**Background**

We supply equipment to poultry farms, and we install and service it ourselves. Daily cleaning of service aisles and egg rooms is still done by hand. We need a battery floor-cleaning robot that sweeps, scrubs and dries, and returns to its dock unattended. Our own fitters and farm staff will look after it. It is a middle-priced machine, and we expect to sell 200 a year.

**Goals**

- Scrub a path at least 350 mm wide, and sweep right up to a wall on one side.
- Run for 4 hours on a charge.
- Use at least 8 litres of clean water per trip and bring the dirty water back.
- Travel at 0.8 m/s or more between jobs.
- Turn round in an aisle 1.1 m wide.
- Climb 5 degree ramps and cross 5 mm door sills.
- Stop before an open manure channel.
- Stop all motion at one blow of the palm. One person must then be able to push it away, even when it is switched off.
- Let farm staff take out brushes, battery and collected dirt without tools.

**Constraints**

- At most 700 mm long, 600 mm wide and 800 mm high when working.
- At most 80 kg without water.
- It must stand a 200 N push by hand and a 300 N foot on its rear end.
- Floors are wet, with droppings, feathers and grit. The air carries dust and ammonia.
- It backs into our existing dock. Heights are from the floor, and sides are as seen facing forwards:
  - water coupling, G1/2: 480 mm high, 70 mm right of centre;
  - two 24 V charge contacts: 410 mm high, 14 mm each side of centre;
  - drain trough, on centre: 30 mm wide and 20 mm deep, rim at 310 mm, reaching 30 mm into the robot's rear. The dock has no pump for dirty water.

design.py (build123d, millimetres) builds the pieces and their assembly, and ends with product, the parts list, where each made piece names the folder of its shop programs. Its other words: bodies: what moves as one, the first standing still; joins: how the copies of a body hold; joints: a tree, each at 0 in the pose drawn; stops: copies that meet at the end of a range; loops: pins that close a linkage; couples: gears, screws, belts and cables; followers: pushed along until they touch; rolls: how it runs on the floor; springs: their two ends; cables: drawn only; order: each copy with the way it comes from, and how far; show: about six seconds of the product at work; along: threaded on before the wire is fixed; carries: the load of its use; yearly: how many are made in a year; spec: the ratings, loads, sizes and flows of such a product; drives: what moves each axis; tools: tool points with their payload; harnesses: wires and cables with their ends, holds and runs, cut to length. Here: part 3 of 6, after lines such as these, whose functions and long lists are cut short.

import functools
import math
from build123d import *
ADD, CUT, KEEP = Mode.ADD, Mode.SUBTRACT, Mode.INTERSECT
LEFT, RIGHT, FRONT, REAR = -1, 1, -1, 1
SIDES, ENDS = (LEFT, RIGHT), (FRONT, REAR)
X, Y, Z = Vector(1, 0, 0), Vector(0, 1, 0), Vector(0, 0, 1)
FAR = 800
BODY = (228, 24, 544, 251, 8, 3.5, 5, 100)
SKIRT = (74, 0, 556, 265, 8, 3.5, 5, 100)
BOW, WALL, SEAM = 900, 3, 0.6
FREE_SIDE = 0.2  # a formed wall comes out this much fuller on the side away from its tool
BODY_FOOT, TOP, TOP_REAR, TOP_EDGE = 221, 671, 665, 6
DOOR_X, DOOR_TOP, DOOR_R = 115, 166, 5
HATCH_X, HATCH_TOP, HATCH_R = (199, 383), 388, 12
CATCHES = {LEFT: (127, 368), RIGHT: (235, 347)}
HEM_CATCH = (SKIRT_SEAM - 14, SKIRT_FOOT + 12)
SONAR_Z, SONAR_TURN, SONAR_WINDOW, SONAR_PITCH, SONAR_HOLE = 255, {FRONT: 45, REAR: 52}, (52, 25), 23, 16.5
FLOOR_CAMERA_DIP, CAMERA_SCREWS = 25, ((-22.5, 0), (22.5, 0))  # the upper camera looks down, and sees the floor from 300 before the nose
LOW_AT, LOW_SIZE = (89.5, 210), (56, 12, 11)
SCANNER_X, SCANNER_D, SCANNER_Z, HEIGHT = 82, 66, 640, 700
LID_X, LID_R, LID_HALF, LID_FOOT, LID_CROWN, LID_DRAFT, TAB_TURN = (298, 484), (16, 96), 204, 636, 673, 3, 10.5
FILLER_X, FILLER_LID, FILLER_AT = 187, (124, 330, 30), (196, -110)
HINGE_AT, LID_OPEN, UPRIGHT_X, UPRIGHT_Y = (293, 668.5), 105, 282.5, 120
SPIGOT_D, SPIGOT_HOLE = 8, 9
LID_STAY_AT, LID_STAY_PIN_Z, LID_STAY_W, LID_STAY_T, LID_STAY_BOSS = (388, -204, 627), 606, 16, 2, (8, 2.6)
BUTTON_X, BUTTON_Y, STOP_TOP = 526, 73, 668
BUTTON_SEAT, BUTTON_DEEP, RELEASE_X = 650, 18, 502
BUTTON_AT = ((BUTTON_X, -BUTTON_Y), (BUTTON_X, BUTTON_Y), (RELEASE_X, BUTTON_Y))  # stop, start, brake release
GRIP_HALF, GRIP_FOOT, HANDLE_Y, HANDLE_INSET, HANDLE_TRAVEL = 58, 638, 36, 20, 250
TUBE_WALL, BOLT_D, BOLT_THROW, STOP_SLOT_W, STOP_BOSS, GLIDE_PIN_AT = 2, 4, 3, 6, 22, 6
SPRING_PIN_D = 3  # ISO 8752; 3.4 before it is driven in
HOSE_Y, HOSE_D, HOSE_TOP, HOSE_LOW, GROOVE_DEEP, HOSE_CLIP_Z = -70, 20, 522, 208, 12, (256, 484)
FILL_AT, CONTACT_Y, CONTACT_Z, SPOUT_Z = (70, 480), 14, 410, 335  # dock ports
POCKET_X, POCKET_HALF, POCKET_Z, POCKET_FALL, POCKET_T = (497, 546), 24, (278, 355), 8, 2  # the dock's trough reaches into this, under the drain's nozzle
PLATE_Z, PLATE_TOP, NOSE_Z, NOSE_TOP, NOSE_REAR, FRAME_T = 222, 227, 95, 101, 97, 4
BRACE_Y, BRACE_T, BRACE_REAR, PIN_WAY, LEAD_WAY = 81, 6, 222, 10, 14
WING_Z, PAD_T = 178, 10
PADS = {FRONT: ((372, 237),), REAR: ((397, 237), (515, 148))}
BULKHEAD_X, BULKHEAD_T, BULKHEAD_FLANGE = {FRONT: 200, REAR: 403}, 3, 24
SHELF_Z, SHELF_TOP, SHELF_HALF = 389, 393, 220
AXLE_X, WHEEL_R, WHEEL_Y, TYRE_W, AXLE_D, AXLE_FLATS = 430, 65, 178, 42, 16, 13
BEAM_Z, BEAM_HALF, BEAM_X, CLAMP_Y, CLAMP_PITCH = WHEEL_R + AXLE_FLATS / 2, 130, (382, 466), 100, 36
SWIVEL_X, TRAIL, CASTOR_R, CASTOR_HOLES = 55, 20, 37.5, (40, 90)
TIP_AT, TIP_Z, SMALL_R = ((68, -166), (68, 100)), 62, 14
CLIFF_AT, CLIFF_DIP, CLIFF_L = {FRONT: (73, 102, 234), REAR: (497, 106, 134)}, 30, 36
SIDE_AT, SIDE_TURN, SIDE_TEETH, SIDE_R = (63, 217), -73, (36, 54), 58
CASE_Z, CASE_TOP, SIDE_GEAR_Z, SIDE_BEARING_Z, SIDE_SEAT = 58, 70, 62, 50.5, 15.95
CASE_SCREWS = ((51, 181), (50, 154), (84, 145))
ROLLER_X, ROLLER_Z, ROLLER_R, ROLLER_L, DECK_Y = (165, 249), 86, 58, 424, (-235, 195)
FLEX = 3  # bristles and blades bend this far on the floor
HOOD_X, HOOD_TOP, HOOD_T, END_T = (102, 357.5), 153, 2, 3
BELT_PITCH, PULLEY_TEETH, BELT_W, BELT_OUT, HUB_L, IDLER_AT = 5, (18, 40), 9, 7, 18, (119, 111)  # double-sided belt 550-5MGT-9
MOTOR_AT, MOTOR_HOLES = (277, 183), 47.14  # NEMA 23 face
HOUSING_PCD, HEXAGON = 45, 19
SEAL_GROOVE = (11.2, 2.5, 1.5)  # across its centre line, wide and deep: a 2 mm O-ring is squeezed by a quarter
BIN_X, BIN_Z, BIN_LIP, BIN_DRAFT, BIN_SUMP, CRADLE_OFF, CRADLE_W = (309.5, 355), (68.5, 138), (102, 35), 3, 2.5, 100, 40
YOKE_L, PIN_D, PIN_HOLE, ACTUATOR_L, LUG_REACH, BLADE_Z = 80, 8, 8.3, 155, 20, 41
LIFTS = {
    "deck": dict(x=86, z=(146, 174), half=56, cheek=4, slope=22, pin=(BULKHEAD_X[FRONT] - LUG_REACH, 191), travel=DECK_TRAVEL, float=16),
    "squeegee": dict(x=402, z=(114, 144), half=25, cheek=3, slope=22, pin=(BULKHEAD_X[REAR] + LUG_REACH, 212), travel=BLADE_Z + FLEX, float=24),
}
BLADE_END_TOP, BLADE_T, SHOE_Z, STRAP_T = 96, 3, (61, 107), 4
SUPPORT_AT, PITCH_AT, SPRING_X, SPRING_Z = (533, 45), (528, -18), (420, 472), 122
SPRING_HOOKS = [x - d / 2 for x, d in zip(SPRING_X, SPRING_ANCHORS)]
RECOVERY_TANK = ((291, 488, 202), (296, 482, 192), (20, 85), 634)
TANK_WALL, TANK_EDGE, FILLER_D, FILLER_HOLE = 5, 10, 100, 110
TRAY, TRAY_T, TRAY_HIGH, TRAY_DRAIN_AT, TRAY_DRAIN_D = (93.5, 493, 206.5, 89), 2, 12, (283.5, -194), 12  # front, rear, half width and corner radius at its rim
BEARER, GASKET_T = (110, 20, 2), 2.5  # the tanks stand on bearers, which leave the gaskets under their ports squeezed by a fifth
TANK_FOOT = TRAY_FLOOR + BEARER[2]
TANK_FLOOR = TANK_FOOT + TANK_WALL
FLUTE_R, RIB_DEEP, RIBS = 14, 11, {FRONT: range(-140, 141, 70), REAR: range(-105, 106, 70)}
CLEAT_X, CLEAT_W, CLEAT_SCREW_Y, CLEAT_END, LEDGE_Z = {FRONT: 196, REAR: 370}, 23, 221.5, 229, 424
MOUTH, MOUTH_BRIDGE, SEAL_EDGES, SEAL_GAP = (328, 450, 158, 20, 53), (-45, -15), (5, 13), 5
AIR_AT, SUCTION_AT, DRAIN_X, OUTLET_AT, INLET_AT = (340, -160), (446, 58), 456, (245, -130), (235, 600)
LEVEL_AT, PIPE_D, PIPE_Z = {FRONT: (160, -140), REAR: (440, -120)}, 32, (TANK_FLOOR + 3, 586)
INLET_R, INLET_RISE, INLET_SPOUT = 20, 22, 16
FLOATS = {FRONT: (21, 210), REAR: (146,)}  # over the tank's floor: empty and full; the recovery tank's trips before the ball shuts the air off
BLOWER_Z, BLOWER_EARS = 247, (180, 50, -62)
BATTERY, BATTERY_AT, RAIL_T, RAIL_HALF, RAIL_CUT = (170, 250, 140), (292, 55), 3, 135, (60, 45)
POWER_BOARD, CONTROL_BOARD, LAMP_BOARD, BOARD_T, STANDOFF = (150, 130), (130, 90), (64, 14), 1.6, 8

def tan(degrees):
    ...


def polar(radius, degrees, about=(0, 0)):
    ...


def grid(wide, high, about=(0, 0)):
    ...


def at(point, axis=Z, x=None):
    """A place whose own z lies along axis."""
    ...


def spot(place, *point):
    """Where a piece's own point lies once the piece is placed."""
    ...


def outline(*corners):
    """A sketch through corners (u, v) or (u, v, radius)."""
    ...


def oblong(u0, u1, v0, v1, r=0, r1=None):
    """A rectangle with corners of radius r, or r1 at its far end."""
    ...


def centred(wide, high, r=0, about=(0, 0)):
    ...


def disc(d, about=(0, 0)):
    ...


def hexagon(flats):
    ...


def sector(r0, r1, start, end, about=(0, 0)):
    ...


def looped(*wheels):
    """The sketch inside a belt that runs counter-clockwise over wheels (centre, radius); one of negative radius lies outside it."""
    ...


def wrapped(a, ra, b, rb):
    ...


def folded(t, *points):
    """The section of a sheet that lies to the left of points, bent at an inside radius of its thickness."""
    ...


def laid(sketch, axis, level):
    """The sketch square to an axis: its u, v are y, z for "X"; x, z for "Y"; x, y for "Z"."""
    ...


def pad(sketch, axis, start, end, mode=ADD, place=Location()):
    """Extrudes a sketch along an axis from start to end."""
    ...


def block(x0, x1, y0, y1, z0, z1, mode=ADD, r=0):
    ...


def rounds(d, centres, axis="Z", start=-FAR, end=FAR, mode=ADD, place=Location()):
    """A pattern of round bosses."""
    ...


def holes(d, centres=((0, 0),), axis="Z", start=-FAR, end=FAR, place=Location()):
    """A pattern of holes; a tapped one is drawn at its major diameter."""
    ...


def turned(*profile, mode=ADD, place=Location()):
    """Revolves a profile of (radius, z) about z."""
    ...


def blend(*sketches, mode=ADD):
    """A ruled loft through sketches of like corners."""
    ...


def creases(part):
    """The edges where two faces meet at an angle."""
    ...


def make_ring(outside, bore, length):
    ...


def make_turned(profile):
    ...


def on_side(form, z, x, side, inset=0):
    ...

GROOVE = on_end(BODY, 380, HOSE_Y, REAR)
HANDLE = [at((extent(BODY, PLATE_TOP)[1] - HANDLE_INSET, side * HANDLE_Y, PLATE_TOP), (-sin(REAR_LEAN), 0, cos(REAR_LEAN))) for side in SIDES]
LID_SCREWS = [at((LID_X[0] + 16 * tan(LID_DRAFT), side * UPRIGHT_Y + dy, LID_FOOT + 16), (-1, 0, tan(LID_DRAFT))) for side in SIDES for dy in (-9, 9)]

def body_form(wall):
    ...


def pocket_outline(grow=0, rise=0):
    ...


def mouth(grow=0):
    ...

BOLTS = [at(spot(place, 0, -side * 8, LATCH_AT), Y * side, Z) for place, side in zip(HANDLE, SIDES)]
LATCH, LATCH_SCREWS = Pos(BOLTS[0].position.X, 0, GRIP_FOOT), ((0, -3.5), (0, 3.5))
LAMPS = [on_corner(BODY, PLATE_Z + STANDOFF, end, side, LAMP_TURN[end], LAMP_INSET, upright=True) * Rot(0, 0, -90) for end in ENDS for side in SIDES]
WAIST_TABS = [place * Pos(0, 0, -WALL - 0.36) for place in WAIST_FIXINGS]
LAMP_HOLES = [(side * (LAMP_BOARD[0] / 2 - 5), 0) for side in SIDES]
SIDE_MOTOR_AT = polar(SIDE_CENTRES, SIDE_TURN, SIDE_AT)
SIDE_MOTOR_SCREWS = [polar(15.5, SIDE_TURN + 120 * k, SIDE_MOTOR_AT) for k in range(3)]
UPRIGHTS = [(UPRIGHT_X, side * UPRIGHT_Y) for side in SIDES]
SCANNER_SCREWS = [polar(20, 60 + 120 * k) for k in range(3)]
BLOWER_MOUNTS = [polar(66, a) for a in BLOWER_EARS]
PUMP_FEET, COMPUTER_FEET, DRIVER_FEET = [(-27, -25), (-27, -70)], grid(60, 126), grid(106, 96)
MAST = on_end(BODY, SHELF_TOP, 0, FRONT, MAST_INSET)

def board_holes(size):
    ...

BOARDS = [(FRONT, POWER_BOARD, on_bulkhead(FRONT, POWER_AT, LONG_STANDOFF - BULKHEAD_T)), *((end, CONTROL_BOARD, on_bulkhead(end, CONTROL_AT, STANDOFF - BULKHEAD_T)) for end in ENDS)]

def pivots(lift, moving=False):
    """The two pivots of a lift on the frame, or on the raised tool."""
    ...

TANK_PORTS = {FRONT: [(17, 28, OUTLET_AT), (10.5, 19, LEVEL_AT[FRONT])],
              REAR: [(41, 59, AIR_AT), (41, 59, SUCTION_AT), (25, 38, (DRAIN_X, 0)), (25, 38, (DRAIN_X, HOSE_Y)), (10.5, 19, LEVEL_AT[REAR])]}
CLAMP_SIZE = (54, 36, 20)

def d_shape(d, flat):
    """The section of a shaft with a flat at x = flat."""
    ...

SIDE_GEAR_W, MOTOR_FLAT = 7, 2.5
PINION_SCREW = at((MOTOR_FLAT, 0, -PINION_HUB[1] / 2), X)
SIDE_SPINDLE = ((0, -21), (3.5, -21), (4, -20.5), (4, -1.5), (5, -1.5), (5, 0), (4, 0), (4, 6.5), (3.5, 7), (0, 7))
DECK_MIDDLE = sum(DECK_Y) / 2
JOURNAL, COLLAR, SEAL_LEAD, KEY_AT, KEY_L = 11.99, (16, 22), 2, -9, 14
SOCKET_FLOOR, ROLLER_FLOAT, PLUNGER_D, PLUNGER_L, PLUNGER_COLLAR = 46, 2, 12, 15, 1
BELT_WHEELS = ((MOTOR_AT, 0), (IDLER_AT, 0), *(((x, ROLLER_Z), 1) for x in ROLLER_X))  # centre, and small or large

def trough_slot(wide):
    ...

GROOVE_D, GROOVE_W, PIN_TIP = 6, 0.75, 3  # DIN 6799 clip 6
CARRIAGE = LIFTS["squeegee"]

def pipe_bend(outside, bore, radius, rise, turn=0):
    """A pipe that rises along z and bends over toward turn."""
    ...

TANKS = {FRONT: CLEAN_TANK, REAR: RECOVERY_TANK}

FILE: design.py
def tank_wall(end, k, way, across, z):
    """A place on a tank's front (k = 0), rear (1) or side wall (2), whose y runs up the wall and whose z points out of it."""
    foot, head, _, top = TANKS[end]
    lean = (head[k] - foot[k]) / (top - TANK_FOOT)
    level = foot[k] + lean * (z - TANK_FOOT)
    point, out = ((across, way * level, z), Y * way) if k == 2 else ((level, across, z), X * way)
    return at(point, out + Z * abs(lean), Z.cross(out))


@functools.cache
def tank_form(end, wall=0):
    """A flute in each side ends on a ledge for a cleat. Ribs in the recovery tank's broad walls bear the blower's 16 kPa."""
    foot, head, radii, top = TANKS[end]
    flutes = [tank_wall(end, 2, side, CLEAT_X[end], LEDGE_Z) for side in SIDES]
    ribs = [tank_wall(end, k, way, y, TANK_FOOT - 10) * Pos(0, 0, FLUTE_R - RIB_DEEP) for k, way in enumerate(ENDS) for y in RIBS[way] if end == REAR]
    with BuildPart() as form:
        blend(*(laid(oblong(a + wall, b - wall, wall - half, half - wall, *(r - wall for r in radii)), "Z", z) for (a, b, half), z in ((foot, TANK_FOOT), (head, top))))
        block(0, FAR, -FAR, FAR, TANK_FOOT + wall, top - wall, KEEP)
        fillet([e for face in form.faces().filter_by(Plane.XY) for e in face.edges()], TANK_EDGE - wall)
        with BuildPart(mode=CUT) as rods:
            for place in flutes:
                rounds(2 * (FLUTE_R + wall), [(0, 0)], "Z", -20, 300, place=place * at((0, 0, 0), Y, Z))
            block(0, FAR, -FAR, FAR, LEDGE_Z - wall, FAR, KEEP)
            fillet(rods.edges().group_by(Axis.Z)[0], 2 + wall)
            for place in ribs:
                rounds(2 * (FLUTE_R + wall), [(0, 0)], "Z", 0, 300, place=place * at((0, 0, 0), Y, Z))
        fillet(creases(form.part), TANK_WALL + 1 - wall)
    return form.part


TANK_INLET = tank_wall(FRONT, 2, RIGHT, *INLET_AT) * Rot(0, 0, 180)


def tank_mouths(end):
    """A bridge across the recovery tank's mouth props its front and rear wall apart."""
    if end == FRONT:
        return [disc(FILLER_HOLE, FILLER_AT)]
    front, rear, half, r, rear_r = MOUTH
    return [outline((front, y, r), (rear, y, r), (rear, side * half, rear_r), (front, side * half, r)) for side, y in zip(SIDES, MOUTH_BRIDGE)]


def tank(end):
    add(tank_form(end))
    for d, _, centre in TANK_PORTS[end]:
        holes(d, [centre], end=TANK_FLOOR + 1)
    for sketch in tank_mouths(end):
        pad(sketch, "Z", TANKS[end][3] - TANK_WALL - 1, FAR, CUT)
    add(tank_form(end, TANK_WALL), mode=CUT)


def make_clean_tank():
    with BuildPart() as piece:
        tank(FRONT)
        holes(11.9, start=-6, end=2, place=TANK_INLET)
    return piece.part


def make_recovery_tank():
    with BuildPart() as piece:
        tank(REAR)
    return piece.part


@functools.cache
def tray_form(wall):
    def section(z):
        front, rear, half, r = TRAY
        inset = wall + (SHELF_TOP + TRAY_HIGH - z) * tan(5)
        return laid(oblong(front + inset, rear - inset, inset - half, half - inset, r - inset), "Z", z)

    with BuildPart() as form:
        blend(section(SHELF_TOP + wall), section(SHELF_TOP + TRAY_HIGH + 40))
        fillet(form.edges().group_by(Axis.Z)[0], 5 - wall)
    return form.part


def make_drip_tray():
    """Both tanks stand in it: what is spilt on them runs between the bearers to its drain. A gasket closes every other hole in its floor."""
    with BuildPart() as tray:
        add(tray_form(0))
        block(0, FAR, -FAR, FAR, 0, SHELF_TOP + TRAY_HIGH, KEEP)
        add(tray_form(TRAY_T), mode=CUT)
        holes(SPIGOT_HOLE, UPRIGHTS)
        holes(TRAY_DRAIN_D + 0.1, [TRAY_DRAIN_AT])
        for d, _, centre in TANK_PORTS[FRONT] + TANK_PORTS[REAR]:
            holes(d, [centre])
    return tray.part


def make_tank_bearer():
    with BuildPart() as bearer:
        pad(centred(*BEARER[:2], 5), "Z", 0, BEARER[2])
    return bearer.part


def make_tray_drain():
    """It ends under the main plate, over the brush deck."""
    return make_ring(TRAY_DRAIN_D, TRAY_DRAIN_D - 2, 190)


NECK_TOP = TOP - 2 * WALL


def make_filler_neck():
    """Bonded under the top's recess; it reaches through the grommet in the clean tank."""
    r, outside = FILLER_D / 2, FILLER_HOLE / 2 - 2.3
    return make_turned(((r + 1.5, 0), (r + 8, 0), (r + 8, -2), (r + 4, -2), (outside, -10), (outside, -20), (r + 1, -23), (r, -23), (r, -10)))


def make_strainer_basket():
    """Hangs in the recovery tank's mouth before the inlet, and lifts straight out. For dry work the 3 l bag goes on the inlet in its place."""
    front, left, right, top = MOUTH[0] + 1, MOUTH_BRIDGE[1] + 1, MOUTH[2] - 1, RECOVERY_TANK[3]
    rear = SUCTION_AT[0] - INLET_R - INLET_SPOUT - 2
    plan_at = lambda inset: oblong(front + inset, rear - inset, left + inset, right - inset, MOUTH[3] - inset)
    with BuildPart() as basket:
        pad(plan_at(-4.5), "Z", top, top + 2)
        block(rear, FAR, -FAR, FAR, 0, FAR, CUT)
        pad(plan_at(0), "Z", top - 90, top)
        pad(plan_at(2), "Z", top - 88, FAR, CUT)
        block(front + 1, rear - 1, 100, 110, top - 3, top + 2)  # lifting bar
        for k in range(17):
            pad(centred(3, 50, 1.4, ((left + right) / 2 + 8 * (k - 8), top - 71)), "X", 0, FAR, CUT)
        holes(34, [(SUCTION_AT[1], PIPE_Z[1] + INLET_RISE)], "X", rear - 3)
    return basket.part


def make_standpipe():
    return make_ring(PIPE_D, PIPE_D - 4, PIPE_Z[1] - PIPE_Z[0])


SPOUT_X, SPOUT_HOLE, NOZZLE_R, NOZZLE_DROP = (DRAIN_X + 16, 512), 25, 14, 17


def make_drain_spout():
    return make_ring(20, 17, SPOUT_X[1] - SPOUT_X[0])


def make_drain_pocket():
    """Its flange is bonded and sealed on the rear panel. Its floor falls outward, and ends in a drip lip."""
    back, lip = POCKET_X
    with BuildPart() as pocket:
        pad(pocket_outline(6), "X", back, lip)
        add(body_form(-FREE_SIDE), mode=CUT)
        blend(laid(pocket_outline(0, POCKET_FALL), "X", back), laid(pocket_outline(), "X", lip))
        add(body_form(-POCKET_T), mode=KEEP)
        with BuildPart():
            pad(pocket_outline(), "X", lip - 4.5, lip)
            block(back, lip, -FAR, FAR, 0, POCKET_Z[0] + 9, KEEP)
        blend(laid(pocket_outline(-POCKET_T, POCKET_FALL), "X", back + POCKET_T), laid(pocket_outline(-POCKET_T), "X", lip), mode=CUT)
        holes(SPOUT_HOLE, [(0, SPOUT_Z)], "X")
    return pocket.part


def pipe_socket():
    turned((14, 2), (14, 0), (PIPE_D / 2 + 0.1, 0), (PIPE_D / 2 + 0.1, -11), (PIPE_D / 2 + 0.8, -12), (18, -12), (18, 2))


def make_inlet_elbow():
    with BuildPart() as elbow:
        pipe_socket()
        pipe_bend(32, 28, INLET_R, INLET_RISE, 180)
        turned((14, 0), (16, 0), (16, INLET_SPOUT - 2), (15.2, INLET_SPOUT), (14, INLET_SPOUT), place=at((-INLET_R, 0, INLET_RISE), -X))
    return elbow.part


CAGE_Y, CAGE_PIN_Z, FLOAT_D = 44, -118, 40


def make_float_cage():
    """A return bend on the air pipe. The ball lies 82 under its seat, below the air's way in, until the water lifts it."""
    with BuildPart() as cage:
        pipe_socket()
        turned((14, 2), (14, 0), (21, -7), (21, CAGE_PIN_Z - 5), (23, CAGE_PIN_Z - 5), (23, 2), place=Pos(0, CAGE_Y))
        for turn in (45, 135):
            for z in (-32, -82):
                pad(centred(22, 44, 4, (0, z)), "X", -30, 30, CUT, Pos(0, CAGE_Y) * Rot(0, 0, turn))
        pad(wrapped((0, 0), 18, (0, CAGE_Y), 18), "Z", 2, 24)
        pad(wrapped((0, 0), 16, (0, CAGE_Y), 16), "Z", 4, 22, CUT)
        holes(28, [(0, 0), (0, CAGE_Y)], start=0, end=5)
        holes(SPRING_PIN_D, [(CAGE_Y, CAGE_PIN_Z)], "X")
    return cage.part


def make_board(size, screws):
    with BuildPart() as board:
        pad(centred(*size), "Z", 0, BOARD_T)
        holes(3.2, screws)
    return board.part


def make_power_board():
    return make_board(POWER_BOARD, board_holes(POWER_BOARD))


def make_control_board():
    return make_board(CONTROL_BOARD, board_holes(CONTROL_BOARD))


def make_lamp_board():
    return make_board(LAMP_BOARD, LAMP_HOLES)


SPRING_D, SPRING_WIRE, SPRING_COILS, SPRING_FREE = 10, 1.6, 17, 42.5


def make_centring_spring():
    """Its length is taken inside the hooks. It pulls with 53 N, and 56 at full swing: 380 MPa in the coils."""
    return make_ring(SPRING_D, SPRING_D - 2 * SPRING_WIRE, SPRING_HOOKS[1] - SPRING_HOOKS[0])


# ---------------------------------------------------------------- Standard parts

def shank(d, length):
    lead = min(0.12 * d, 0.6)
    return (0, -length), (d / 2 - lead, -length), (d / 2, lead - length)


@functools.cache
def make_button_screw(d, length):
    r, high, key = {3: (2.85, 1.65, 2), 4: (3.8, 2.2, 2.5), 5: (4.75, 2.75, 3), 6: (5.25, 3.3, 4)}[d]
    with BuildPart() as screw:
        turned(*shank(d, length), (d / 2, 0), (r, 0), (r, 0.15 * high), (0.9 * r, 0.4 * high), (0.42 * r, high), (0, high))
        pad(hexagon(key), "Z", 0.4 * high, high, CUT)
    return screw.part


@functools.cache
def make_cap_screw(d, length):
    r, key = {4: (3.5, 3), 8: (6.5, 6)}[d]
    with BuildPart() as screw:
        turned(*shank(d, length), (d / 2, 0), (r, 0), (r, 0.9 * d), (0.9 * r, d), (0, d))
        pad(hexagon(key), "Z", 0.45 * d, d, CUT)
    return screw.part


@functools.cache
def make_sunk_screw(d, length):
    r = 1.12 * d
    with BuildPart() as screw:
        turned(*shank(d, length), (d / 2, d / 2 - r), (r, 0), (0, 0))
        pad(hexagon(d / 2 + 0.5), "Z", -0.44 * d, 0, CUT)
    return screw.part


@functools.cache
def make_hex_screw(length):
    with BuildPart() as screw:
        turned(*shank(4, length), (2, 0), (0, 0))
        pad(hexagon(7), "Z", 0, 2.8)
    return screw.part


@functools.cache
def make_tapping_screw(d, length):
    with BuildPart() as screw:
        turned((0, -length), (0.1 * d, -length), (d / 2, 0.8 * d - length), (d / 2, 0), (0.95 * d, 0), (0.95 * d, 0.48 * d), (0.62 * d, 0.83 * d), (0, 0.83 * d))
        for size in ((d, 0.2 * d), (0.2 * d, d)):
            pad(centred(*size), "Z", 0.38 * d, d, CUT)
    return screw.part


def make_hand_screw():
    """Its collar brings the knurled head down to where the side brush's tufts leave room for fingers."""
    with BuildPart() as screw:
        turned(*shank(4, 10), (2, 0), (4, 0), (4, 6), (8, 6), (8, 9), (7.5, 9.5), (0, 9.5))
        holes(1.4, [polar(8.2, 30 * k) for k in range(12)])
    return screw.part


def make_thumb_screw():
    with BuildPart() as screw:
        turned(*shank(5, 8), (2.5, 0), (6, 0), (6, 5), (5, 6), (0, 6))
        holes(1.4, [polar(6.2, 30 * k) for k in range(12)])
    return screw.part


@functools.cache
def make_nut(d, flats, high, collar=0):
    with BuildPart() as nut:
        pad(hexagon(flats), "Z", 0, high)
        if collar:
            turned((0, high), (0.47 * flats, high), (0.4 * flats, high + collar), (0, high + collar))
        holes(d)
    return nut.part


def make_clinch_nut():
    return make_turned(((2.5, -0.9), (3.2, -0.9), (3.2, 0), (4.35, 0), (4.35, 2), (2.5, 2)))


def make_insert(d, length):
    return make_turned(((d / 2, -length), (d / 2 + 0.5, -length), (d / 2 + 0.5, 0), (d / 2, 0)))


def make_e_clip(groove=GROOVE_D, t=0.7):
    with BuildPart() as clip:
        pad(disc(2 * groove), "Z", 0, t)
        holes(groove)
        block(0, 2 * groove, 0.4 - groove / 2, groove / 2 - 0.4, 0, t, CUT)
    return clip.part


def make_bearing_ring(d, race, width):
    """One ring of a ball bearing, from its seat to its race; the row of balls is a ridge on the inner ring."""
    r, middle = race / 2, width / 2
    return make_turned(((d / 2, 0), (r, 0), (r, middle - 0.8), (r + 0.4, middle - 0.4), (r + 0.4, middle + 0.4), (r, middle + 0.8), (r, width), (d / 2, width)))


def make_flanged_bush(d=PIN_D, length=4):
    r, end = d / 2, 1 - length
    return make_turned(((r + 0.03, end), (r + 0.8, end), (r + 1.025, end + 0.4), (r + 1.025, 0), (r + 3.5, 0), (r + 3.5, 1), (r + 0.03, 1)))


def make_dowel(d, length):
    return make_turned(((0, 0), (d / 2 - 0.3, 0), (d / 2, 0.3), (d / 2, length - 0.3), (d / 2 - 0.3, length), (0, length)))


def make_spring_pin(length):
    with BuildPart() as pin:
        add(make_dowel(SPRING_PIN_D + 0.05, length))
        holes(SPRING_PIN_D - 1.2)
        block(0, SPRING_PIN_D, -0.1, 0.1, 0, length, CUT)
    return pin.part


def make_set_screw():
    with BuildPart() as screw:
        turned(*shank(3, 5), (1.5, 0), (0, 0))
        pad(hexagon(1.5), "Z", -2, 0, CUT)
    return screw.part


def make_shaft_seal():
    return make_turned(((8.6, 0), (12.1, 0), (12.1, 3), (11, 3), (11, 1), (9.2, 1), (8.6, 2.8), (8, 2.6)))


def make_bearing_cap():
    return make_turned(((0, 3.5), (12, 3.5), (14, 1.5), (14, 0), (12.15, 0), (12.15, -2.2), (11.5, -2.8), (10, -2.8), (10, 2), (0, 2)))


def make_plunger():
    """As it sits, with its ball pressed half way in."""
    r, top = PLUNGER_D / 2 + 0.015, PLUNGER_COLLAR + ROLLER_FLOAT
    with BuildPart() as plunger:
        turned((0, -PLUNGER_L), (r - 0.5, -PLUNGER_L), (r, 0.5 - PLUNGER_L), (r, 0), (r + 0.8, 0), (r + 0.8, PLUNGER_COLLAR), (0, PLUNGER_COLLAR))
        with Locations((0, 0, top - 5)):
            Sphere(5)
    return plunger.part


def make_key():
    with BuildPart() as key:
        pad(centred(4, KEY_L, 2), "X", 3.5, 7.5)
    return key.part


def make_grommet(hole, t, wall=2.5):
    r = hole / 2
    return make_turned(((r - wall, -2.5), (r, -2.5), (r + 1.2, 0), (r, 0), (r, t), (r + 3, t), (r + 3, t + 2), (r - wall, t + 2)))


def make_tube_clip():
    with BuildPart() as clip:
        pad(disc(24), "Z", -7, 7)
        block(0, HANDLE_INSET - WALL - 0.9, -8, 8, -7, 7)
        holes(20.05)
        block(-13, 0, -9.3, 9.3, -7, 7, CUT)
    return clip.part


def make_trough_seal():
    with BuildPart() as seal:
        line = laid(trough_slot(SEAL_GROOVE[0]), "Z", SEAL_GROOVE[2] / 2).outer_wire()
        sweep(Plane(line @ 0, z_dir=line % 0) * disc(2), line)
    return seal.part


def make_hose_clamp():
    with BuildPart() as clamp:
        add(make_ring(25, 23.6, 5))
        rounds(6, [(-15, 2.5)], "X", -7, 7)
    return clamp.part


def make_tie_mount():
    with BuildPart() as mount:
        block(-9.5, 9.5, -9.5, 9.5, 0, 1.5, r=2)
        block(-5, 5, -4, 4, 1.5, 5)
        block(-3, 3, -5, 5, 1.5, 3.5, CUT)
    return mount.part


EDGE_CLIP_EYE = (-3.5, 0)


def make_edge_clip():
    """Pushed onto a sheet's edge, which lies at x = 0."""
    half = (SHELF_TOP - SHELF_Z) / 2
    with BuildPart() as clip:
        block(-7, 5, -4, 4, -half - 1.2, half + 1.2, r=1)
        block(0, 5, -4, 4, -half, half, CUT)
        holes(3.5, [EDGE_CLIP_EYE])
    return clip.part


# ---------------------------------------------------------------- Bought units

AXLE_END = 80 - WHEEL_Y


def make_hub_stator():
    """The brake lies on its inner side. Springs close it when its supply drops. The release button frees it for pushing; the lever is for the workshop, with the battery out."""
    with BuildPart() as stator:
        turned((0, AXLE_END), (7.5, AXLE_END), (8, AXLE_END + 0.5), (8, -46), (10, -46), (10, -32), (30, -32), (30, -18), (44, -18), (44, 18), (10, 18), (10, 30), (0, 30))
        for side in SIDES:
            block(side * AXLE_FLATS / 2, side * 10, -10, 10, AXLE_END, -46, CUT)
        pad(wrapped((0, 0), 12, (-32, 0), 5), "Z", -44.5, -41.5)
    return stator.part


def make_hub_wheel():
    half = TYRE_W / 2
    face = [(WHEEL_R, half, 4), (53, half), (53, 33, 1), (42, 33), (41, 38), (30, 40), (11, 40)]
    with BuildPart() as wheel:
        turned(*((r, -z, *blend_r) for r, z, *blend_r in face[::-1]), *face, (10, 41), (0, 41), (0, 30.2), (10.04, 30.2), (10.04, 18.1), (44.6, 18.1), (44.6, -18.1), (30.5, -18.1), (30.5, -32.1), (10.04, -32.1), (10.04, -40))
        for side in SIDES:
            holes(4, [polar(WHEEL_R, 15 * k) for k in range(24)], start=side * (half - 8), end=side * half)  # tread
        screws = [polar(47, 30 + 60 * k) for k in range(6)]
        holes(6, screws, start=30.5)
        rounds(5, screws, "Z", 30.5, 32.5)
        holes(2.5, screws, start=31)
    return wheel.part


def make_castor_plate():
    with BuildPart() as plate:
        pad(centred(CASTOR_HOLES[0] + 16, CASTOR_HOLES[1] + 16, 8), "Z", -3, 0)
        turned((0, -3), (24, -3), (24, -9), (6, -9), (6, -14.2), (9, -14.2), (9, -17), (0, -17))
        holes(6.6, grid(*CASTOR_HOLES))
    return plate.part


def make_castor_fork():
    axle = (TRAIL, CASTOR_R - NOSE_Z)
    with BuildPart() as fork:
        pad(folded(5, (33, -70), (33, -9.1), (-33, -9.1), (-33, -70)), "X", -24, 34)
        pad(outline((-24, 0), (-24, -20, 5), (0, -62, 30), (30, -69, 9), (30, -48, 8), (22, -36, 10), (22, 0)), "Y", -FAR, FAR, KEEP)
        holes(12.1)
        rounds(8, [axle], "Y", -34, 34)
        for side in SIDES:
            rounds(15, [axle], "Y", side * 33, side * 37)
    return fork.part


def make_castor_wheels():
    half = [(12, 1.5), (CASTOR_R, 1.5, 9), (CASTOR_R, 26, 9), (28, 26), (27, 23), (12, 23), (11, 27.8), (4.04, 27.8)]
    return make_turned([(r, -z, *rest) for r, z, *rest in half[::-1]] + half)


STEM = (19, 61)


def make_stem_fork():
    with BuildPart() as fork:
        pad(folded(2, (11.2, -6), (11.2, STEM[0]), (-11.2, STEM[0]), (-11.2, -6)), "X", -11, 11)
        pad(outline((-11, 30), (-11, 12), (-5, -6, 4), (5, -6, 4), (11, 12), (11, 30)), "Y", -FAR, FAR, KEEP)
        rounds(5, [(0, 0)], "Y", -12.5, 12.5)
        rounds(8, [(0, 0)], "Z", *STEM)
    return fork.part


def make_small_wheel():
    return make_turned(((2.54, -9), (SMALL_R, -9, 3), (SMALL_R, 9, 3), (2.54, 9)))

def make_side_motor():
    with BuildPart() as motor:
        turned((3.03, -3), (6, -3), (6, 0), (18.5, 0), (18.5, 24), (17.5, 24), (17.5, 72, 2), (0, 72), (0, 12.1), (4.1, 12.1), (4.1, 9.9), (3.03, 9.9))
        holes(3, [polar(15.5, SIDE_TURN + 120 * k) for k in range(3)], end=7)
    return motor.part


def make_side_motor_shaft():
    with BuildPart() as shaft:
        turned((0, -17), (2.5, -17), (3, -16.5), (3, 10), (4, 10), (4, 12), (0, 12))
        block(MOTOR_FLAT, 4, -4, 4, -17, -3.5, CUT)
    return shaft.part


def make_side_brush():
    """Twelve tufts on a cupped hub; z = 0 is the floor."""
    seat = SIDE_GEAR_Z + SIDE_SPINDLE[0][1] - 0.3
    with BuildPart() as brush:
        turned((2.25, 37), (12, 37), (24, 44), (26, 56), (13, 56), (13, 47), (5, 47), (5, SIDE_BEARING_Z), (2.25, SIDE_BEARING_Z))
        for k in range(12):
            root, tip = Vector(*polar(20, 30 * k), 49), Vector(*polar(SIDE_R - 7, 30 * k), 0)
            turned((0, 0), (3.5, 0), (6.5, 66), (0, 66), place=at(root, tip - root))
        pad(disc(2 * SIDE_R - 4), "Z", 0, 60, KEEP)
        pad(d_shape(8.05, 3.53), "Z", seat, SIDE_BEARING_Z - 1, CUT)
        holes(8.05, start=SIDE_BEARING_Z - 1)
    return brush.part


def make_roller_brush(rings):
    """Alike from both ends. An odd and an even number of tuft rings interleave, and the coned sockets find the spindles."""
    half = ROLLER_L / 2
    end = [(22, half - 8), (41, half - 8), (41, half), (29, half), (29, half - 6), (18.5, half - 6), (18.5, half - 21), (15.5, half - 21), (9, half - 27.5), (0, half - 27.5)]
    tufts = outline(*(polar(r, 40 * k + a) for k in range(9) for r, a in ((24, -20), (ROLLER_R, -11), (ROLLER_R, 11)))).make_holes([Wire.make_circle(20)])
    with BuildPart() as roller:
        turned(*((r, -z) for r, z in end[::-1]), *end)
        extrude([laid(tufts.rotate(Axis.Z, 7 * k), "Z", 14 * (k - (rings - 1) / 2) - 3) for k in range(rings)], 6, dir=Z)
        for side in SIDES:
            pad(hexagon(HEXAGON + 0.2), "Z", side * (DECK_Y[1] - DECK_MIDDLE - SOCKET_FLOOR), side * half, CUT)
    return roller.part


MOTOR_L = 140


def make_brush_motor():
    with BuildPart() as motor:
        pad(centred(57, 57, 5), "Z", -12, 0)
        rounds(52, [(0, 0)], "Z", -44, -12)
        pad(centred(57, 57, 9), "Z", -MOTOR_L, -44)
        rounds(38.1, [(0, 0)], "Z", 0, 1.6)
        turned((0, 2), (6.03, 2), (6.03, -15.9), (8.1, -15.9), (8.1, -20.1), (0, -20.1), mode=CUT)
        holes(4, grid(MOTOR_HOLES, MOTOR_HOLES), start=-10)
    return motor.part


def make_brush_motor_shaft():
    with BuildPart() as shaft:
        turned((0, -20), (8, -20), (8, -16), (6, -16), (6, 17), (5.5, 17.5), (0, 17.5))
        block(0, 7.5, -2, 2, 6, 17)
    return shaft.part


PULLEY_R = [count * BELT_PITCH / math.pi / 2 - 0.57 for count in PULLEY_TEETH]
KEYED_BORE, KEYWAY = 12.02, (4.05, 7.8)
SET_SCREW = at((-6, 0, BELT_OUT + BELT_W / 2), -X)


def pulley(k):
    """z = 0 is the inner face of the drive plate."""
    r, a, b = PULLEY_R[k], BELT_OUT - 0.5, BELT_OUT + BELT_W + 0.5
    turned((0, a - 1), (r + 2.5, a - 1), (r + 2.5, a), (r, a), (r, b), (r + 2.5, b), (r + 2.5, b + 1), (0, b + 1))
    holes(3.2, [polar(r - 0.6, 360 * n / PULLEY_TEETH[k]) for n in range(PULLEY_TEETH[k])], start=a, end=b)


def make_pulley(k):
    with BuildPart() as wheel:
        pulley(k)
        if k:
            rounds(17, [(0, 0)], "Z", 0, HUB_L)
        else:
            holes(3, start=-1, end=9, place=SET_SCREW)
        holes(KEYED_BORE)
        block(0, KEYWAY[1], -KEYWAY[0] / 2, KEYWAY[0] / 2, -FAR, FAR, CUT)
    return wheel.part


def make_idler_pulley():
    with BuildPart() as wheel:
        pulley(0)
        turned((0, 0), (4.03, 0), (4.03, 8.9), (6.1, 8.9), (6.1, 14.1), (4.03, 14.1), (4.03, HUB_L), (0, HUB_L), mode=CUT)
    return wheel.part


def make_idler_stud():
    return make_turned(((0, -8), (3, -8), (3, END_T), (6, END_T), (6, 5), (4, 5), (4, 9), (6, 9), (6, 14), (4, 14), (4, 17.5), (0, 17.5)))


def make_belt():
    """Its back turns the front roller against the rear one. Without its teeth"""
    with BuildPart() as belt:
        for inside, outside, mode in ((1.7, 0.02, ADD), (0.02, 1.7, CUT)):
            pad(looped(*((centre, -PULLEY_R[k] - outside if centre[0] == ROLLER_X[0] else PULLEY_R[k] + inside) for centre, k in BELT_WHEELS)), "Y", 0, BELT_W, mode)
    return belt.part


ACTUATOR_POD = (0, -29, -102)


def make_actuator_body():
    """Hangs from its upper pin, at the origin."""
    with BuildPart() as body:
        pad(outline((-8, -12), (8, -12), (8, 8, 8), (-8, 8, 8)), "Y", -8.3, 8.3)
        block(-15, 15, -45, 15, -42, -11, r=12)
        rounds(22, [(0, 0)], "Z", 18 - ACTUATOR_L, -42)
        rounds(28, [ACTUATOR_POD[:2]], "Z", ACTUATOR_POD[2], -42)
        holes(16.1, end=-44)
        holes(8.1, axis="Y")
    return body.part


def make_actuator_rod():
    with BuildPart() as rod:
        turned((0, -8), (7, -8), (8, -7), (8, ACTUATOR_L - 44), (0, ACTUATOR_L - 44))
        holes(8.1, axis="Y")
    return rod.part


def make_battery():
    with BuildPart() as battery:
        pad(centred(*BATTERY[:2], 6), "Z", 0, BATTERY[2])
        face = BATTERY[1] / 2
        pad(folded(6, (50, face), (50, face + 30), (-30, face + 30), (-30, face)), "Z", 108, 126)
        block(-66, -54, face, face + 6, 42, 86)
    return battery.part


def make_computer():
    with BuildPart() as computer:
        pad(centred(90, 112, 4), "Z", 0, 44)
        pad(centred(76, 138, 4), "Z", 0, 2)
        for k in range(7):
            block(-6 + 7 * k, -2 + 7 * k, -60, 60, 36, 44, CUT)
        holes(4.5, COMPUTER_FEET)
    return computer.part


ANTENNA = (16, 70, 5)


def make_antenna():
    """Maps, routes and modes come from the operator's phone or tablet."""
    with BuildPart() as antenna:
        pad(centred(*ANTENNA[:2], 4), "Z", -ANTENNA[2], 0)
    return antenna.part


def make_wheel_driver():
    with BuildPart() as driver:
        pad(centred(118, 106, 3), "Z", 0, 3)
        pad(centred(118, 84, 3), "Z", 3, 30)
        for k in range(6):
            block(12 + 7 * k, 16 + 7 * k, -34, 34, 27, 30, CUT)
        holes(3.4, DRIVER_FEET)
    return driver.part


def make_scanner():
    r, high = SCANNER_D / 2, HEIGHT - SCANNER_Z
    with BuildPart() as scanner:
        turned((0, 0), (r, 0), (r, 32), (r - 0.6, 32), (r - 0.6, 33), (r, 33), (r, high, 1.5), (0, high))
        holes(3, SCANNER_SCREWS, end=7)
    return scanner.part


def make_depth_camera(wide, high):
    with BuildPart() as camera:
        pad(centred(wide, high, high / 2), "Z", 0, high)
        holes(9, [(-20, 0), (20, 0)], start=high - 1.5)
        holes(3, CAMERA_SCREWS, end=7)
    return camera.part


def make_pod_camera():
    with BuildPart() as camera:
        pad(centred(26, 26, 2), "Z", -14, 0)
        turned((0, 0), (6.9, 0), (6.9, 2.4), (5, 2.4), (4, 1.6), (0, 2.2))
    return camera.part


def make_sonar():
    with BuildPart() as sonar:
        pad(centred(46, 20, 6), "Z", -12, 0)
        rounds(16, [(-SONAR_PITCH / 2, 0), (SONAR_PITCH / 2, 0)], "Z", 0, 6.5)
    return sonar.part


def make_low_sensor():
    with BuildPart() as sensor:
        pad(centred(*LOW_SIZE[:2], 2), "Z", -LOW_SIZE[2], 0)
        pad(centred(LOW_SIZE[0] - 4, LOW_SIZE[1] - 4, 1), "Z", -0.5, 0, CUT)
    return sensor.part


def make_cliff_sensor():
    """Its lens is at z = 0, and looks along -z."""
    return make_turned(((0, 0.5), (4.5, 0.5), (4.5, 0), (5.5, 0), (6, 0.5), (6, CLIFF_L - 4), (4, CLIFF_L), (0, CLIFF_L)))


def make_loudspeaker():
    return make_turned(((0, -4), (8, -4), (27, 0), (33, 0), (33, -2), (28, -2), (16, -10), (16, -17), (0, -17)))


def make_led():
    with BuildPart() as led:
        turned((0, 0), (2.9, 0), (2.9, 1), (2.5, 1), (2.5, 8.6, 2.4), (0, 8.6))
        for side in SIDES:
            block(side, side * 1.5, -0.25, 0.25, -4, 0)
    return led.part


STOP_HEAD = ((9, 4), (7, 4), (7, 9), (10.5, 9), (10.5, STOP_TOP - BUTTON_SEAT, 1.8), (0, STOP_TOP - BUTTON_SEAT))
FLAT_HEAD = ((9, 2), (8, 3), (6, 3), (6, 4.5, 0.8), (0, 4.5))


def make_button(head):
    return make_turned(((0, -BUTTON_DEEP), (7, -BUTTON_DEEP), (7, -12), (8, -12), (8, 0), (9, 0), *head))


def make_handle_latch():
    """Its two sprung bolts lock the drawn handle; pinching their knobs together lets it down. The stowed grip covers it"""
    up = BOLTS[0].position.Z - GRIP_FOOT
    with BuildPart() as latch:
        pad(centred(13, 45, 2), "Z", 0, 8)
        for side in SIDES:
            holes(BOLT_D + 0.1, [(0, up)], "Y", side * 7, side * 30)
            block(-1.6, 1.6, side * 11, side * (15 + BOLT_THROW), up, 8, CUT)
        holes(3.2, LATCH_SCREWS)
    return latch.part


def make_latch_bolt():
    """Its tip is at z = 0."""
    with BuildPart() as bolt:
        turned((0, -19), (BOLT_D / 2, -19), (BOLT_D / 2, -0.4), (BOLT_D / 2 - 0.4, 0), (0, 0))
        block(0, 16, -1.5, 1.5, -16, -13)
        block(5, 17, -6, 6, -16, -13, r=3)
    return bolt.part


def make_hinge_leaf():
    """The fixed half of a torque hinge, about its pin."""
    foot = TOP_REAR - HINGE_AT[1]
    with BuildPart() as leaf:
        block(-18, 0, -15, 15, foot, foot + 1.5)
        rounds(6, [(0, 0)], "Y", -15, 15)
        block(-3.1, 4, -7.1, 7.1, -5, 5, CUT)
        rounds(3, [(0, 0)], "Y", -8, 8)
        holes(5.5, [(UPRIGHT_X - HINGE_AT[0], 0)])
    return leaf.part


FLAP_T = 2


def make_hinge_flap():
    wall = Pos(-HINGE_AT[0], 0, -HINGE_AT[1]) * at((LID_SCREWS[0].position.X - FREE_SIDE, 0, LID_SCREWS[0].position.Z), (-1, 0, tan(LID_DRAFT)))
    with BuildPart() as flap:
        pad(oblong(-14, 14, -11, 8, 2), "Z", 0, FLAP_T, place=wall)
        pad(oblong(-7, 7, -15.5, 0), "Z", 0, FLAP_T, place=wall)
        block(0, 6, -7, 7, -0.5 - FLAP_T, -0.5)
        rounds(6, [(0, 0)], "Y", -7, 7)
        holes(3.04, axis="Y")
        holes(3.2, [(-9, 0), (9, 0)], start=-1, end=3, place=wall)
    return flap.part


CONNECTOR_THREAD = 19
GASKETS = {"Pipe gasket": (50, 40, GASKET_T), "Drain gasket": (34, 24, GASKET_T), "Outlet gasket": (26, 16, GASKET_T), "Level gasket": (18, 10, GASKET_T), "Upright gasket": (12, SPIGOT_D, 1.2)}


def make_connector(thread, flange, bore, tail, tail_end, socket=0):
    """A tank connector: its flange lies on the tank's floor at z = 0."""
    mouth_line = [(socket / 2, 15), (socket / 2, PIPE_Z[0] - TANK_FLOOR), (bore / 2, PIPE_Z[0] - TANK_FLOOR)] if socket else [(bore / 2, 3)]
    collar = [(socket / 2 + 3, 3), (socket / 2 + 3, 15)] if socket else []
    return make_turned([(bore / 2, -tail_end), (tail / 2, -tail_end), (tail / 2, -CONNECTOR_THREAD), (thread / 2, -CONNECTOR_THREAD), (thread / 2, 0), (flange / 2, 0), (flange / 2, 3), *collar, *mouth_line])


def make_level_switch(end):
    floats, high = [p for z in FLOATS[end] for p in ((4, z - 11), (12, z - 11, 2), (12, z + 11, 2), (4, z + 11))], FLOATS[end][-1] + 15
    return make_turned(((0, -18), (5, -18), (5, 0), (9, 0), (9, 3), (4, 3), *floats, (4, high), (0, high)))


def make_filler_cap():
    """A cupped taper plug with a bar to grip."""
    r = FILLER_D / 2
    with BuildPart() as cap:
        turned((0, -15), (r - 1, -15), (r + 0.2, -13), (r + 0.2, -10), (r + 1.4, -2), (r - 2, -2), (r - 3, -13), (0, -13))
        pad(centred(8, 60, 3), "Z", -13, 1)
        holes(1.5, [(20, 0)])  # vent
    return cap.part


def make_lid_seal():
    """As it sits: its thin lip, 9 high when free, lies outward on the tank under 1 N, and the vacuum presses it home."""
    root, tip = SEAL_EDGES
    with BuildPart() as seal:
        blend(laid(mouth(tip), "Z", -0.2), laid(mouth(root + 1.4), "Z", SEAL_GAP - 1.2))
        pad(mouth(tip), "Z", SEAL_GAP - 1.2, SEAL_GAP)
        blend(*(laid(mouth(grow), "Z", z) for grow, z in ((tip - 1.4, -0.2), (root, SEAL_GAP - 1.2), (root, SEAL_GAP))), mode=CUT)
    return seal.part


def make_float_ball():
    with BuildPart() as ball:
        Sphere(FLOAT_D / 2)
    return ball.part


BLOWER_H = 108


def make_blower():
    with BuildPart() as blower:
        turned((0, 0), (26, 0), (26, 52), (58, 52, 6), (58, 90, 10), (18, 92), (18, BLOWER_H), (14, BLOWER_H), (14, 84), (54, 84), (54, 58), (0, 58))
        for ear in BLOWER_MOUNTS:
            pad(wrapped((0, 0), 16, ear, 8), "Z", 0, 4)
        rounds(28, [(42, 0)], "Z", -34, 56)
        holes(23, [(42, 0)], end=60)
        holes(5.5, BLOWER_MOUNTS)
    return blower.part


def make_rubber_mount():
    high = BLOWER_Z - PLATE_TOP
    return make_turned(((0, -5), (2.5, -5), (2.5, 0), (7.5, 0), (7.5, high), (2.5, high), (2.5, high - 8), (0, high - 8)))


PUMP_TOP = 52


def make_pump():
    with BuildPart() as pump:
        block(-19, 19, -32, 16, 0, 42, r=5)
        rounds(36, [(0, 21)], "Y", -82, -32)
        block(-33, 12, -78, -17, 0, 4)
        rounds(12, [(0, 0)], "Z", -4, PUMP_TOP)
        holes(4.5, PUMP_FEET)
    return pump.part


def make_dosing_valve():
    with BuildPart() as valve:
        block(-11, 11, -11, 11, -30, 8, r=4)
        rounds(24, [(0, -13)], "Y", -45, -11)
        holes(13, start=-1)
    return valve.part


def make_drain_valve():
    """An angle ball valve: in at the top, out toward +x at the origin's level."""
    with BuildPart() as valve:
        rounds(29, [(0, 0)], "Z", -15, 43)
        rounds(26, [(0, 0)], "X", 0, 30)
        block(-13, 32, -52, -13, -22, 22, r=4)
        turned((0, -8), (8, -8), (8, 27), (10, 27), (10, 43), (0, 43), mode=CUT)
        holes(15, axis="X", start=0)
        holes(20.1, axis="X", start=SPOUT_X[0] - DRAIN_X)
    return valve.part


def make_drain_nozzle():
    """Its cuff is stretched over the spout, which ends at z = 0; it turns the water down."""
    with BuildPart() as nozzle:
        turned((9.5, -10), (12, -10), (12, 0), (9.5, 0))
        pipe_bend(24, 19, NOZZLE_R, NOZZLE_R)
        turned((9.5, 0), (12, 0), (12, NOZZLE_DROP - NOZZLE_R), (9.5, NOZZLE_DROP - NOZZLE_R), place=at((NOZZLE_R, 0, NOZZLE_R), X))
    return nozzle.part


def make_elbow_fitting(thread, reach, barb=0):
    """A push-in elbow: it stands on z = 0 and takes its tube from +x."""
    with BuildPart() as elbow:
        turned((0, -reach), (thread / 2, -reach), (thread / 2, 0), (thread / 2 + 2, 0), (thread / 2 + 2, 15, 2), (0, 15))
        rounds(thread / 2 + 6.5, [(0, 9)], "X", 0, 18)
        if barb:
            turned((0, -reach), (thread / 2, -reach), (thread / 2 + barb, -TANK_WALL - 0.3), (0, -TANK_WALL - 0.3))
    return elbow.part


def make_fill_port():
    return make_turned(((0, -8), (5, -8), (9, 3), (15, 3), (16, 0), (10.5, 0), (10.5, -12), (9, -12), (9, -28), (0, -28)))


CONTACT = ((0, -14), (1.9, -14), (2.5, -13.4), (2.5, -2), (1.9, -2), (1.9, 0), (10, 0), (10, 1.5), (9, 2.5), (0, 2.5))


def make_charge_contact():
    return make_turned(CONTACT)


def make_drain_hose():
    """Corrugated where it shows; it ends in a cuff with a tethered plug."""
    rise = spot(GROOVE, 0, 1, 0) - GROOVE.position
    axis = spot(GROOVE, 0, 0, HOSE_D / 2 - GROOVE_DEEP + 0.1)
    along = lambda z: Vector(axis.X + (z - axis.Z) * rise.X / rise.Z, HOSE_Y, z)
    top, r = at(along(HOSE_TOP), along(1) - along(0)), HOSE_D / 2
    with BuildPart() as hose:
        with BuildLine() as path:
            FilletPolyline((DRAIN_X, HOSE_Y, 362), (DRAIN_X, HOSE_Y, HOSE_LOW), along(HOSE_LOW), along(HOSE_TOP), radius=30)
        line = path.wire()
        sweep(Plane(line @ 0, z_dir=line % 0) * disc(HOSE_D - 3), line)
        add([at(line @ (s / line.length), line % (s / line.length), Y) * Solid.make_cylinder(r, 3) for s in range(190, int(line.length) - 4, 6)])
        turned((0, 0), (12, 0), (12, 17), (9.5, 17), (9.5, 2), (0, 2), place=Pos(DRAIN_X, HOSE_Y, 361))
        turned((0, -1), (r, -1), (r, 45, 2), (0, 45), place=top)
        pad(sector(20.5, 22, -98, 98, (r - 1, 22.5)), "Y", -4, 4, place=top)
    return hose.part


# ---------------------------------------------------------------- Where each copy stands

HOME, FLIP = [Location()], Rot(180, 0, 0)


def each(places, points=((0, 0),), z=0, flip=False):
    """Points of placed pieces as places, z along their axes."""
    return [place * Pos(*p, z) * (FLIP if flip else Location()) for place in places for p in points]


def along_y(points, y=0, side=RIGHT, x=Z):
    return [at((u, y, z), Y * side, x) for u, z in points]


def stem_castors(z=0):
    return each(HOME, TIP_AT, TIP_Z + z) + each(HOME, [(SUPPORT_AT[0], side * SUPPORT_AT[1]) for side in SIDES], BLADE_Z + FLEX + SMALL_R + z)


WHEELS = [at((AXLE_X, side * WHEEL_Y, WHEEL_R), Y * side, Z) for side in SIDES]
CLAMP_SCREWS = grid(CLAMP_PITCH, 2 * CLAMP_Y, (AXLE_X, 0))
SIDE_OUTPUT = Pos(*SIDE_AT) * Rot(0, 0, SIDE_TURN % (360 / SIDE_TEETH[1]))
SIDE_INPUT = Pos(*SIDE_MOTOR_AT) * Rot(0, 0, SIDE_TURN + 180 / SIDE_TEETH[0])
MOTOR = along_y([MOTOR_AT], DECK_Y[1])
LIFT_PINS = {name: [*pivots(name), *pivots(name, True), lift["pin"]] for name, lift in LIFTS.items()}
LIFT_PINS["actuator"] = [(lift["pin"][0], lift["pin"][1] + ACTUATOR_L) for lift in LIFTS.values()]
SKIRT_PADS = [(x, side * y) for end in ENDS for x, y in PADS[end] for side in SIDES]
DOOR_CATCHES = [on_side(form, top - 8, x, side, WALL + 0.05) for form, top, side in ((SKIRT, DOOR_TOP, LEFT), (BODY, HATCH_TOP, RIGHT)) for x in CATCHES[side]]
DOOR_CATCHES.insert(2, on_side(SKIRT, HEM_CATCH[1], HEM_CATCH[0], LEFT, WALL + 0.05) * Rot(0, 0, -90))
BOARD_POINTS = [p for _, size, place in BOARDS for p in each([place], board_holes(size))] + each(LAMPS, LAMP_HOLES)
HINGES = [Pos(HINGE_AT[0], side * UPRIGHT_Y, HINGE_AT[1]) for side in SIDES]
LID_STAY_PIN = (*LID_STAY_AT[:2], LID_STAY_PIN_Z)
LID_STAY_ENDS = each([at(LID_STAY_AT, -Y), at(LID_STAY_PIN, Y)], z=LID_STAY_BOSS[1] / 2)
BUTTONS = each(HOME, BUTTON_AT, BUTTON_SEAT)
DRAINS = [(DRAIN_X, 0), (DRAIN_X, HOSE_Y)]
CAGE = Pos(*AIR_AT, PIPE_Z[1])
SPRING_ENDS = [(x, 0, SPRING_Z) for x in SPRING_HOOKS]


def under_shelf(x, y, along):
    return "Tank shelf-1", at((x, y, SHELF_Z), -Z, along)


def on_plate(x, y, along):
    return "Main plate-1", at((x, y, PLATE_TOP), Z, along)


def on_mast(y, up, side):
    return "Sensor mast-1", MAST * Pos(-y, up) * Rot(0, 0, -90 - 40 * side)


TIES = {  # each tie mount: what it is stuck on, and its place, with x along the bundle
    "power": under_shelf(125, 15, -Y), "split": under_shelf(125, -30, -Y), "corridor": on_plate(236, -92, X), "blower": on_plate(352, -90, X),
    "rear": under_shelf(478, -108, Y), "dock": under_shelf(478, -36, Y),
    "front left": on_plate(150, -160, (-0.7, -0.7, 0)), "front cross": on_plate(108, -82, -X), "nose": on_plate(54, 0, Y), "front right": on_plate(124, 100, (0.3, 0.95, 0)),
    "rear left": on_plate(448, -150, -Y), "rear cross": on_plate(503, -40, Y), "rear right": on_plate(496, 104, (-0.5, 0.85, 0)),
    "left wheel": on_plate(480, -10, Y), "speaker": under_shelf(140, 176, (-0.5, -0.85, 0)), "audio": under_shelf(116, 140, (-0.3, -1, 0)),
    "low": ("Main plate-1", at((124, -30, PLATE_Z), -Z, Y)), "water": ("Front bulkhead-1", at((BULKHEAD_X[FRONT] + BULKHEAD_T, -188, 312), X, Y)),
    "charge": under_shelf(140, 120, (-0.2, -1, 0)), "driver": under_shelf(478, 108, Y), "rear back": on_plate(484, -142, (0.6, 0.8, 0)),
    **{f"{name} beam": ("Axle beam-1", at((452, side * (BEAM_HALF - FRAME_T), 165), Y * -side, (0.35, 0, 1))) for name, side in (("left", LEFT), ("right", RIGHT))},
    "pod": on_mast(-26, 183, LEFT), "scanner": on_mast(26, 183, RIGHT),
}

PLACES = {
    "Keel": [Pos(0, y) for y in (-LIFTS["deck"]["half"] - FRAME_T, LIFTS["deck"]["half"])],
    "Keel brace": [Pos(0, side * BRACE_Y) for side in SIDES],
    "Wing": [Pos(0, 0, WING_Z + FRAME_T) * FLIP, Pos(0, 0, WING_Z)],
    "Waist tab": WAIST_TABS,
    **dict.fromkeys(("Pivot post", "Carriage cheek"), [Pos(0, y) for y in (-CARRIAGE["half"] - CARRIAGE["cheek"], CARRIAGE["half"])]),
    "Battery rail": [Pos(*BATTERY_AT, PLATE_TOP) * Rot(0, 0, turn) * Pos(-BATTERY[0] / 2 - RAIL_T - 0.5, 0) for turn in (0, 180)],
    "Battery buffer": [Pos(BATTERY_AT[0] - 45, BATTERY_AT[1] - BATTERY[1] / 2, PLATE_TOP)],
    "Guide tube": HANDLE,
    "Hub motor stator": WHEELS,
    "Drive wheel": WHEELS,
    "Axle clamp": [Pos(AXLE_X, side * CLAMP_Y, BEAM_Z - 0.3) for side in SIDES],
    "Axle screw": each(HOME, CLAMP_SCREWS, BEAM_Z - 0.3 - CLAMP_SIZE[2], True),
    "Axle nut": each(HOME, CLAMP_SCREWS, BEAM_Z + FRAME_T),
    "Castor plate": [Pos(SWIVEL_X, 0, NOSE_Z)],
    "Castor fork": [Pos(SWIVEL_X, 0, NOSE_Z)],
    "Castor wheels": along_y([(SWIVEL_X + TRAIL, CASTOR_R)]),
    "Castor screw": each(HOME, grid(*CASTOR_HOLES, (SWIVEL_X, 0)), NOSE_Z - 3, True),
    "Stem fork": stem_castors(),
    "Small wheel": [place * Rot(90, 0, 0) for place in stem_castors()],
    "Stem nut": [Pos(p.position.X, p.position.Y, z) for p, z in zip(stem_castors(), (NOSE_TOP, NOSE_TOP, SHOE_Z[1] + 3, SHOE_Z[1] + 3))],

    "Side motor": [Pos(*SIDE_MOTOR_AT, CASE_TOP + 3)],
    "Side motor shaft": each([SIDE_INPUT], z=CASE_TOP + 3),
    "Side motor screw": each(HOME, SIDE_MOTOR_SCREWS, CASE_TOP + 0.04, True),
    "Side pinion": each([SIDE_INPUT], z=SIDE_GEAR_Z),
    "Pinion screw": each([SIDE_INPUT * Pos(0, 0, SIDE_GEAR_Z) * PINION_SCREW], z=5),
    "Side gear": each([SIDE_OUTPUT], z=SIDE_GEAR_Z),
    "Side spindle": each([SIDE_OUTPUT], z=SIDE_GEAR_Z),
    "Side bearing outer": [Pos(*SIDE_AT, SIDE_BEARING_Z + z) for z in (0, 5)],
    "Side bearing inner": [Pos(*SIDE_AT, SIDE_BEARING_Z + z) for z in (0, 5)],
    "Case spacer": each(HOME, CASE_SCREWS, CASE_TOP + 3),
    "Case screw": each(HOME, CASE_SCREWS, CASE_Z, True),
    "Side brush": [SIDE_OUTPUT],
    "Side brush screw": each([SIDE_OUTPUT], z=37, flip=True),

    "Bin cradle": [Pos(0, DECK_MIDDLE + side * CRADLE_OFF) for side in SIDES],
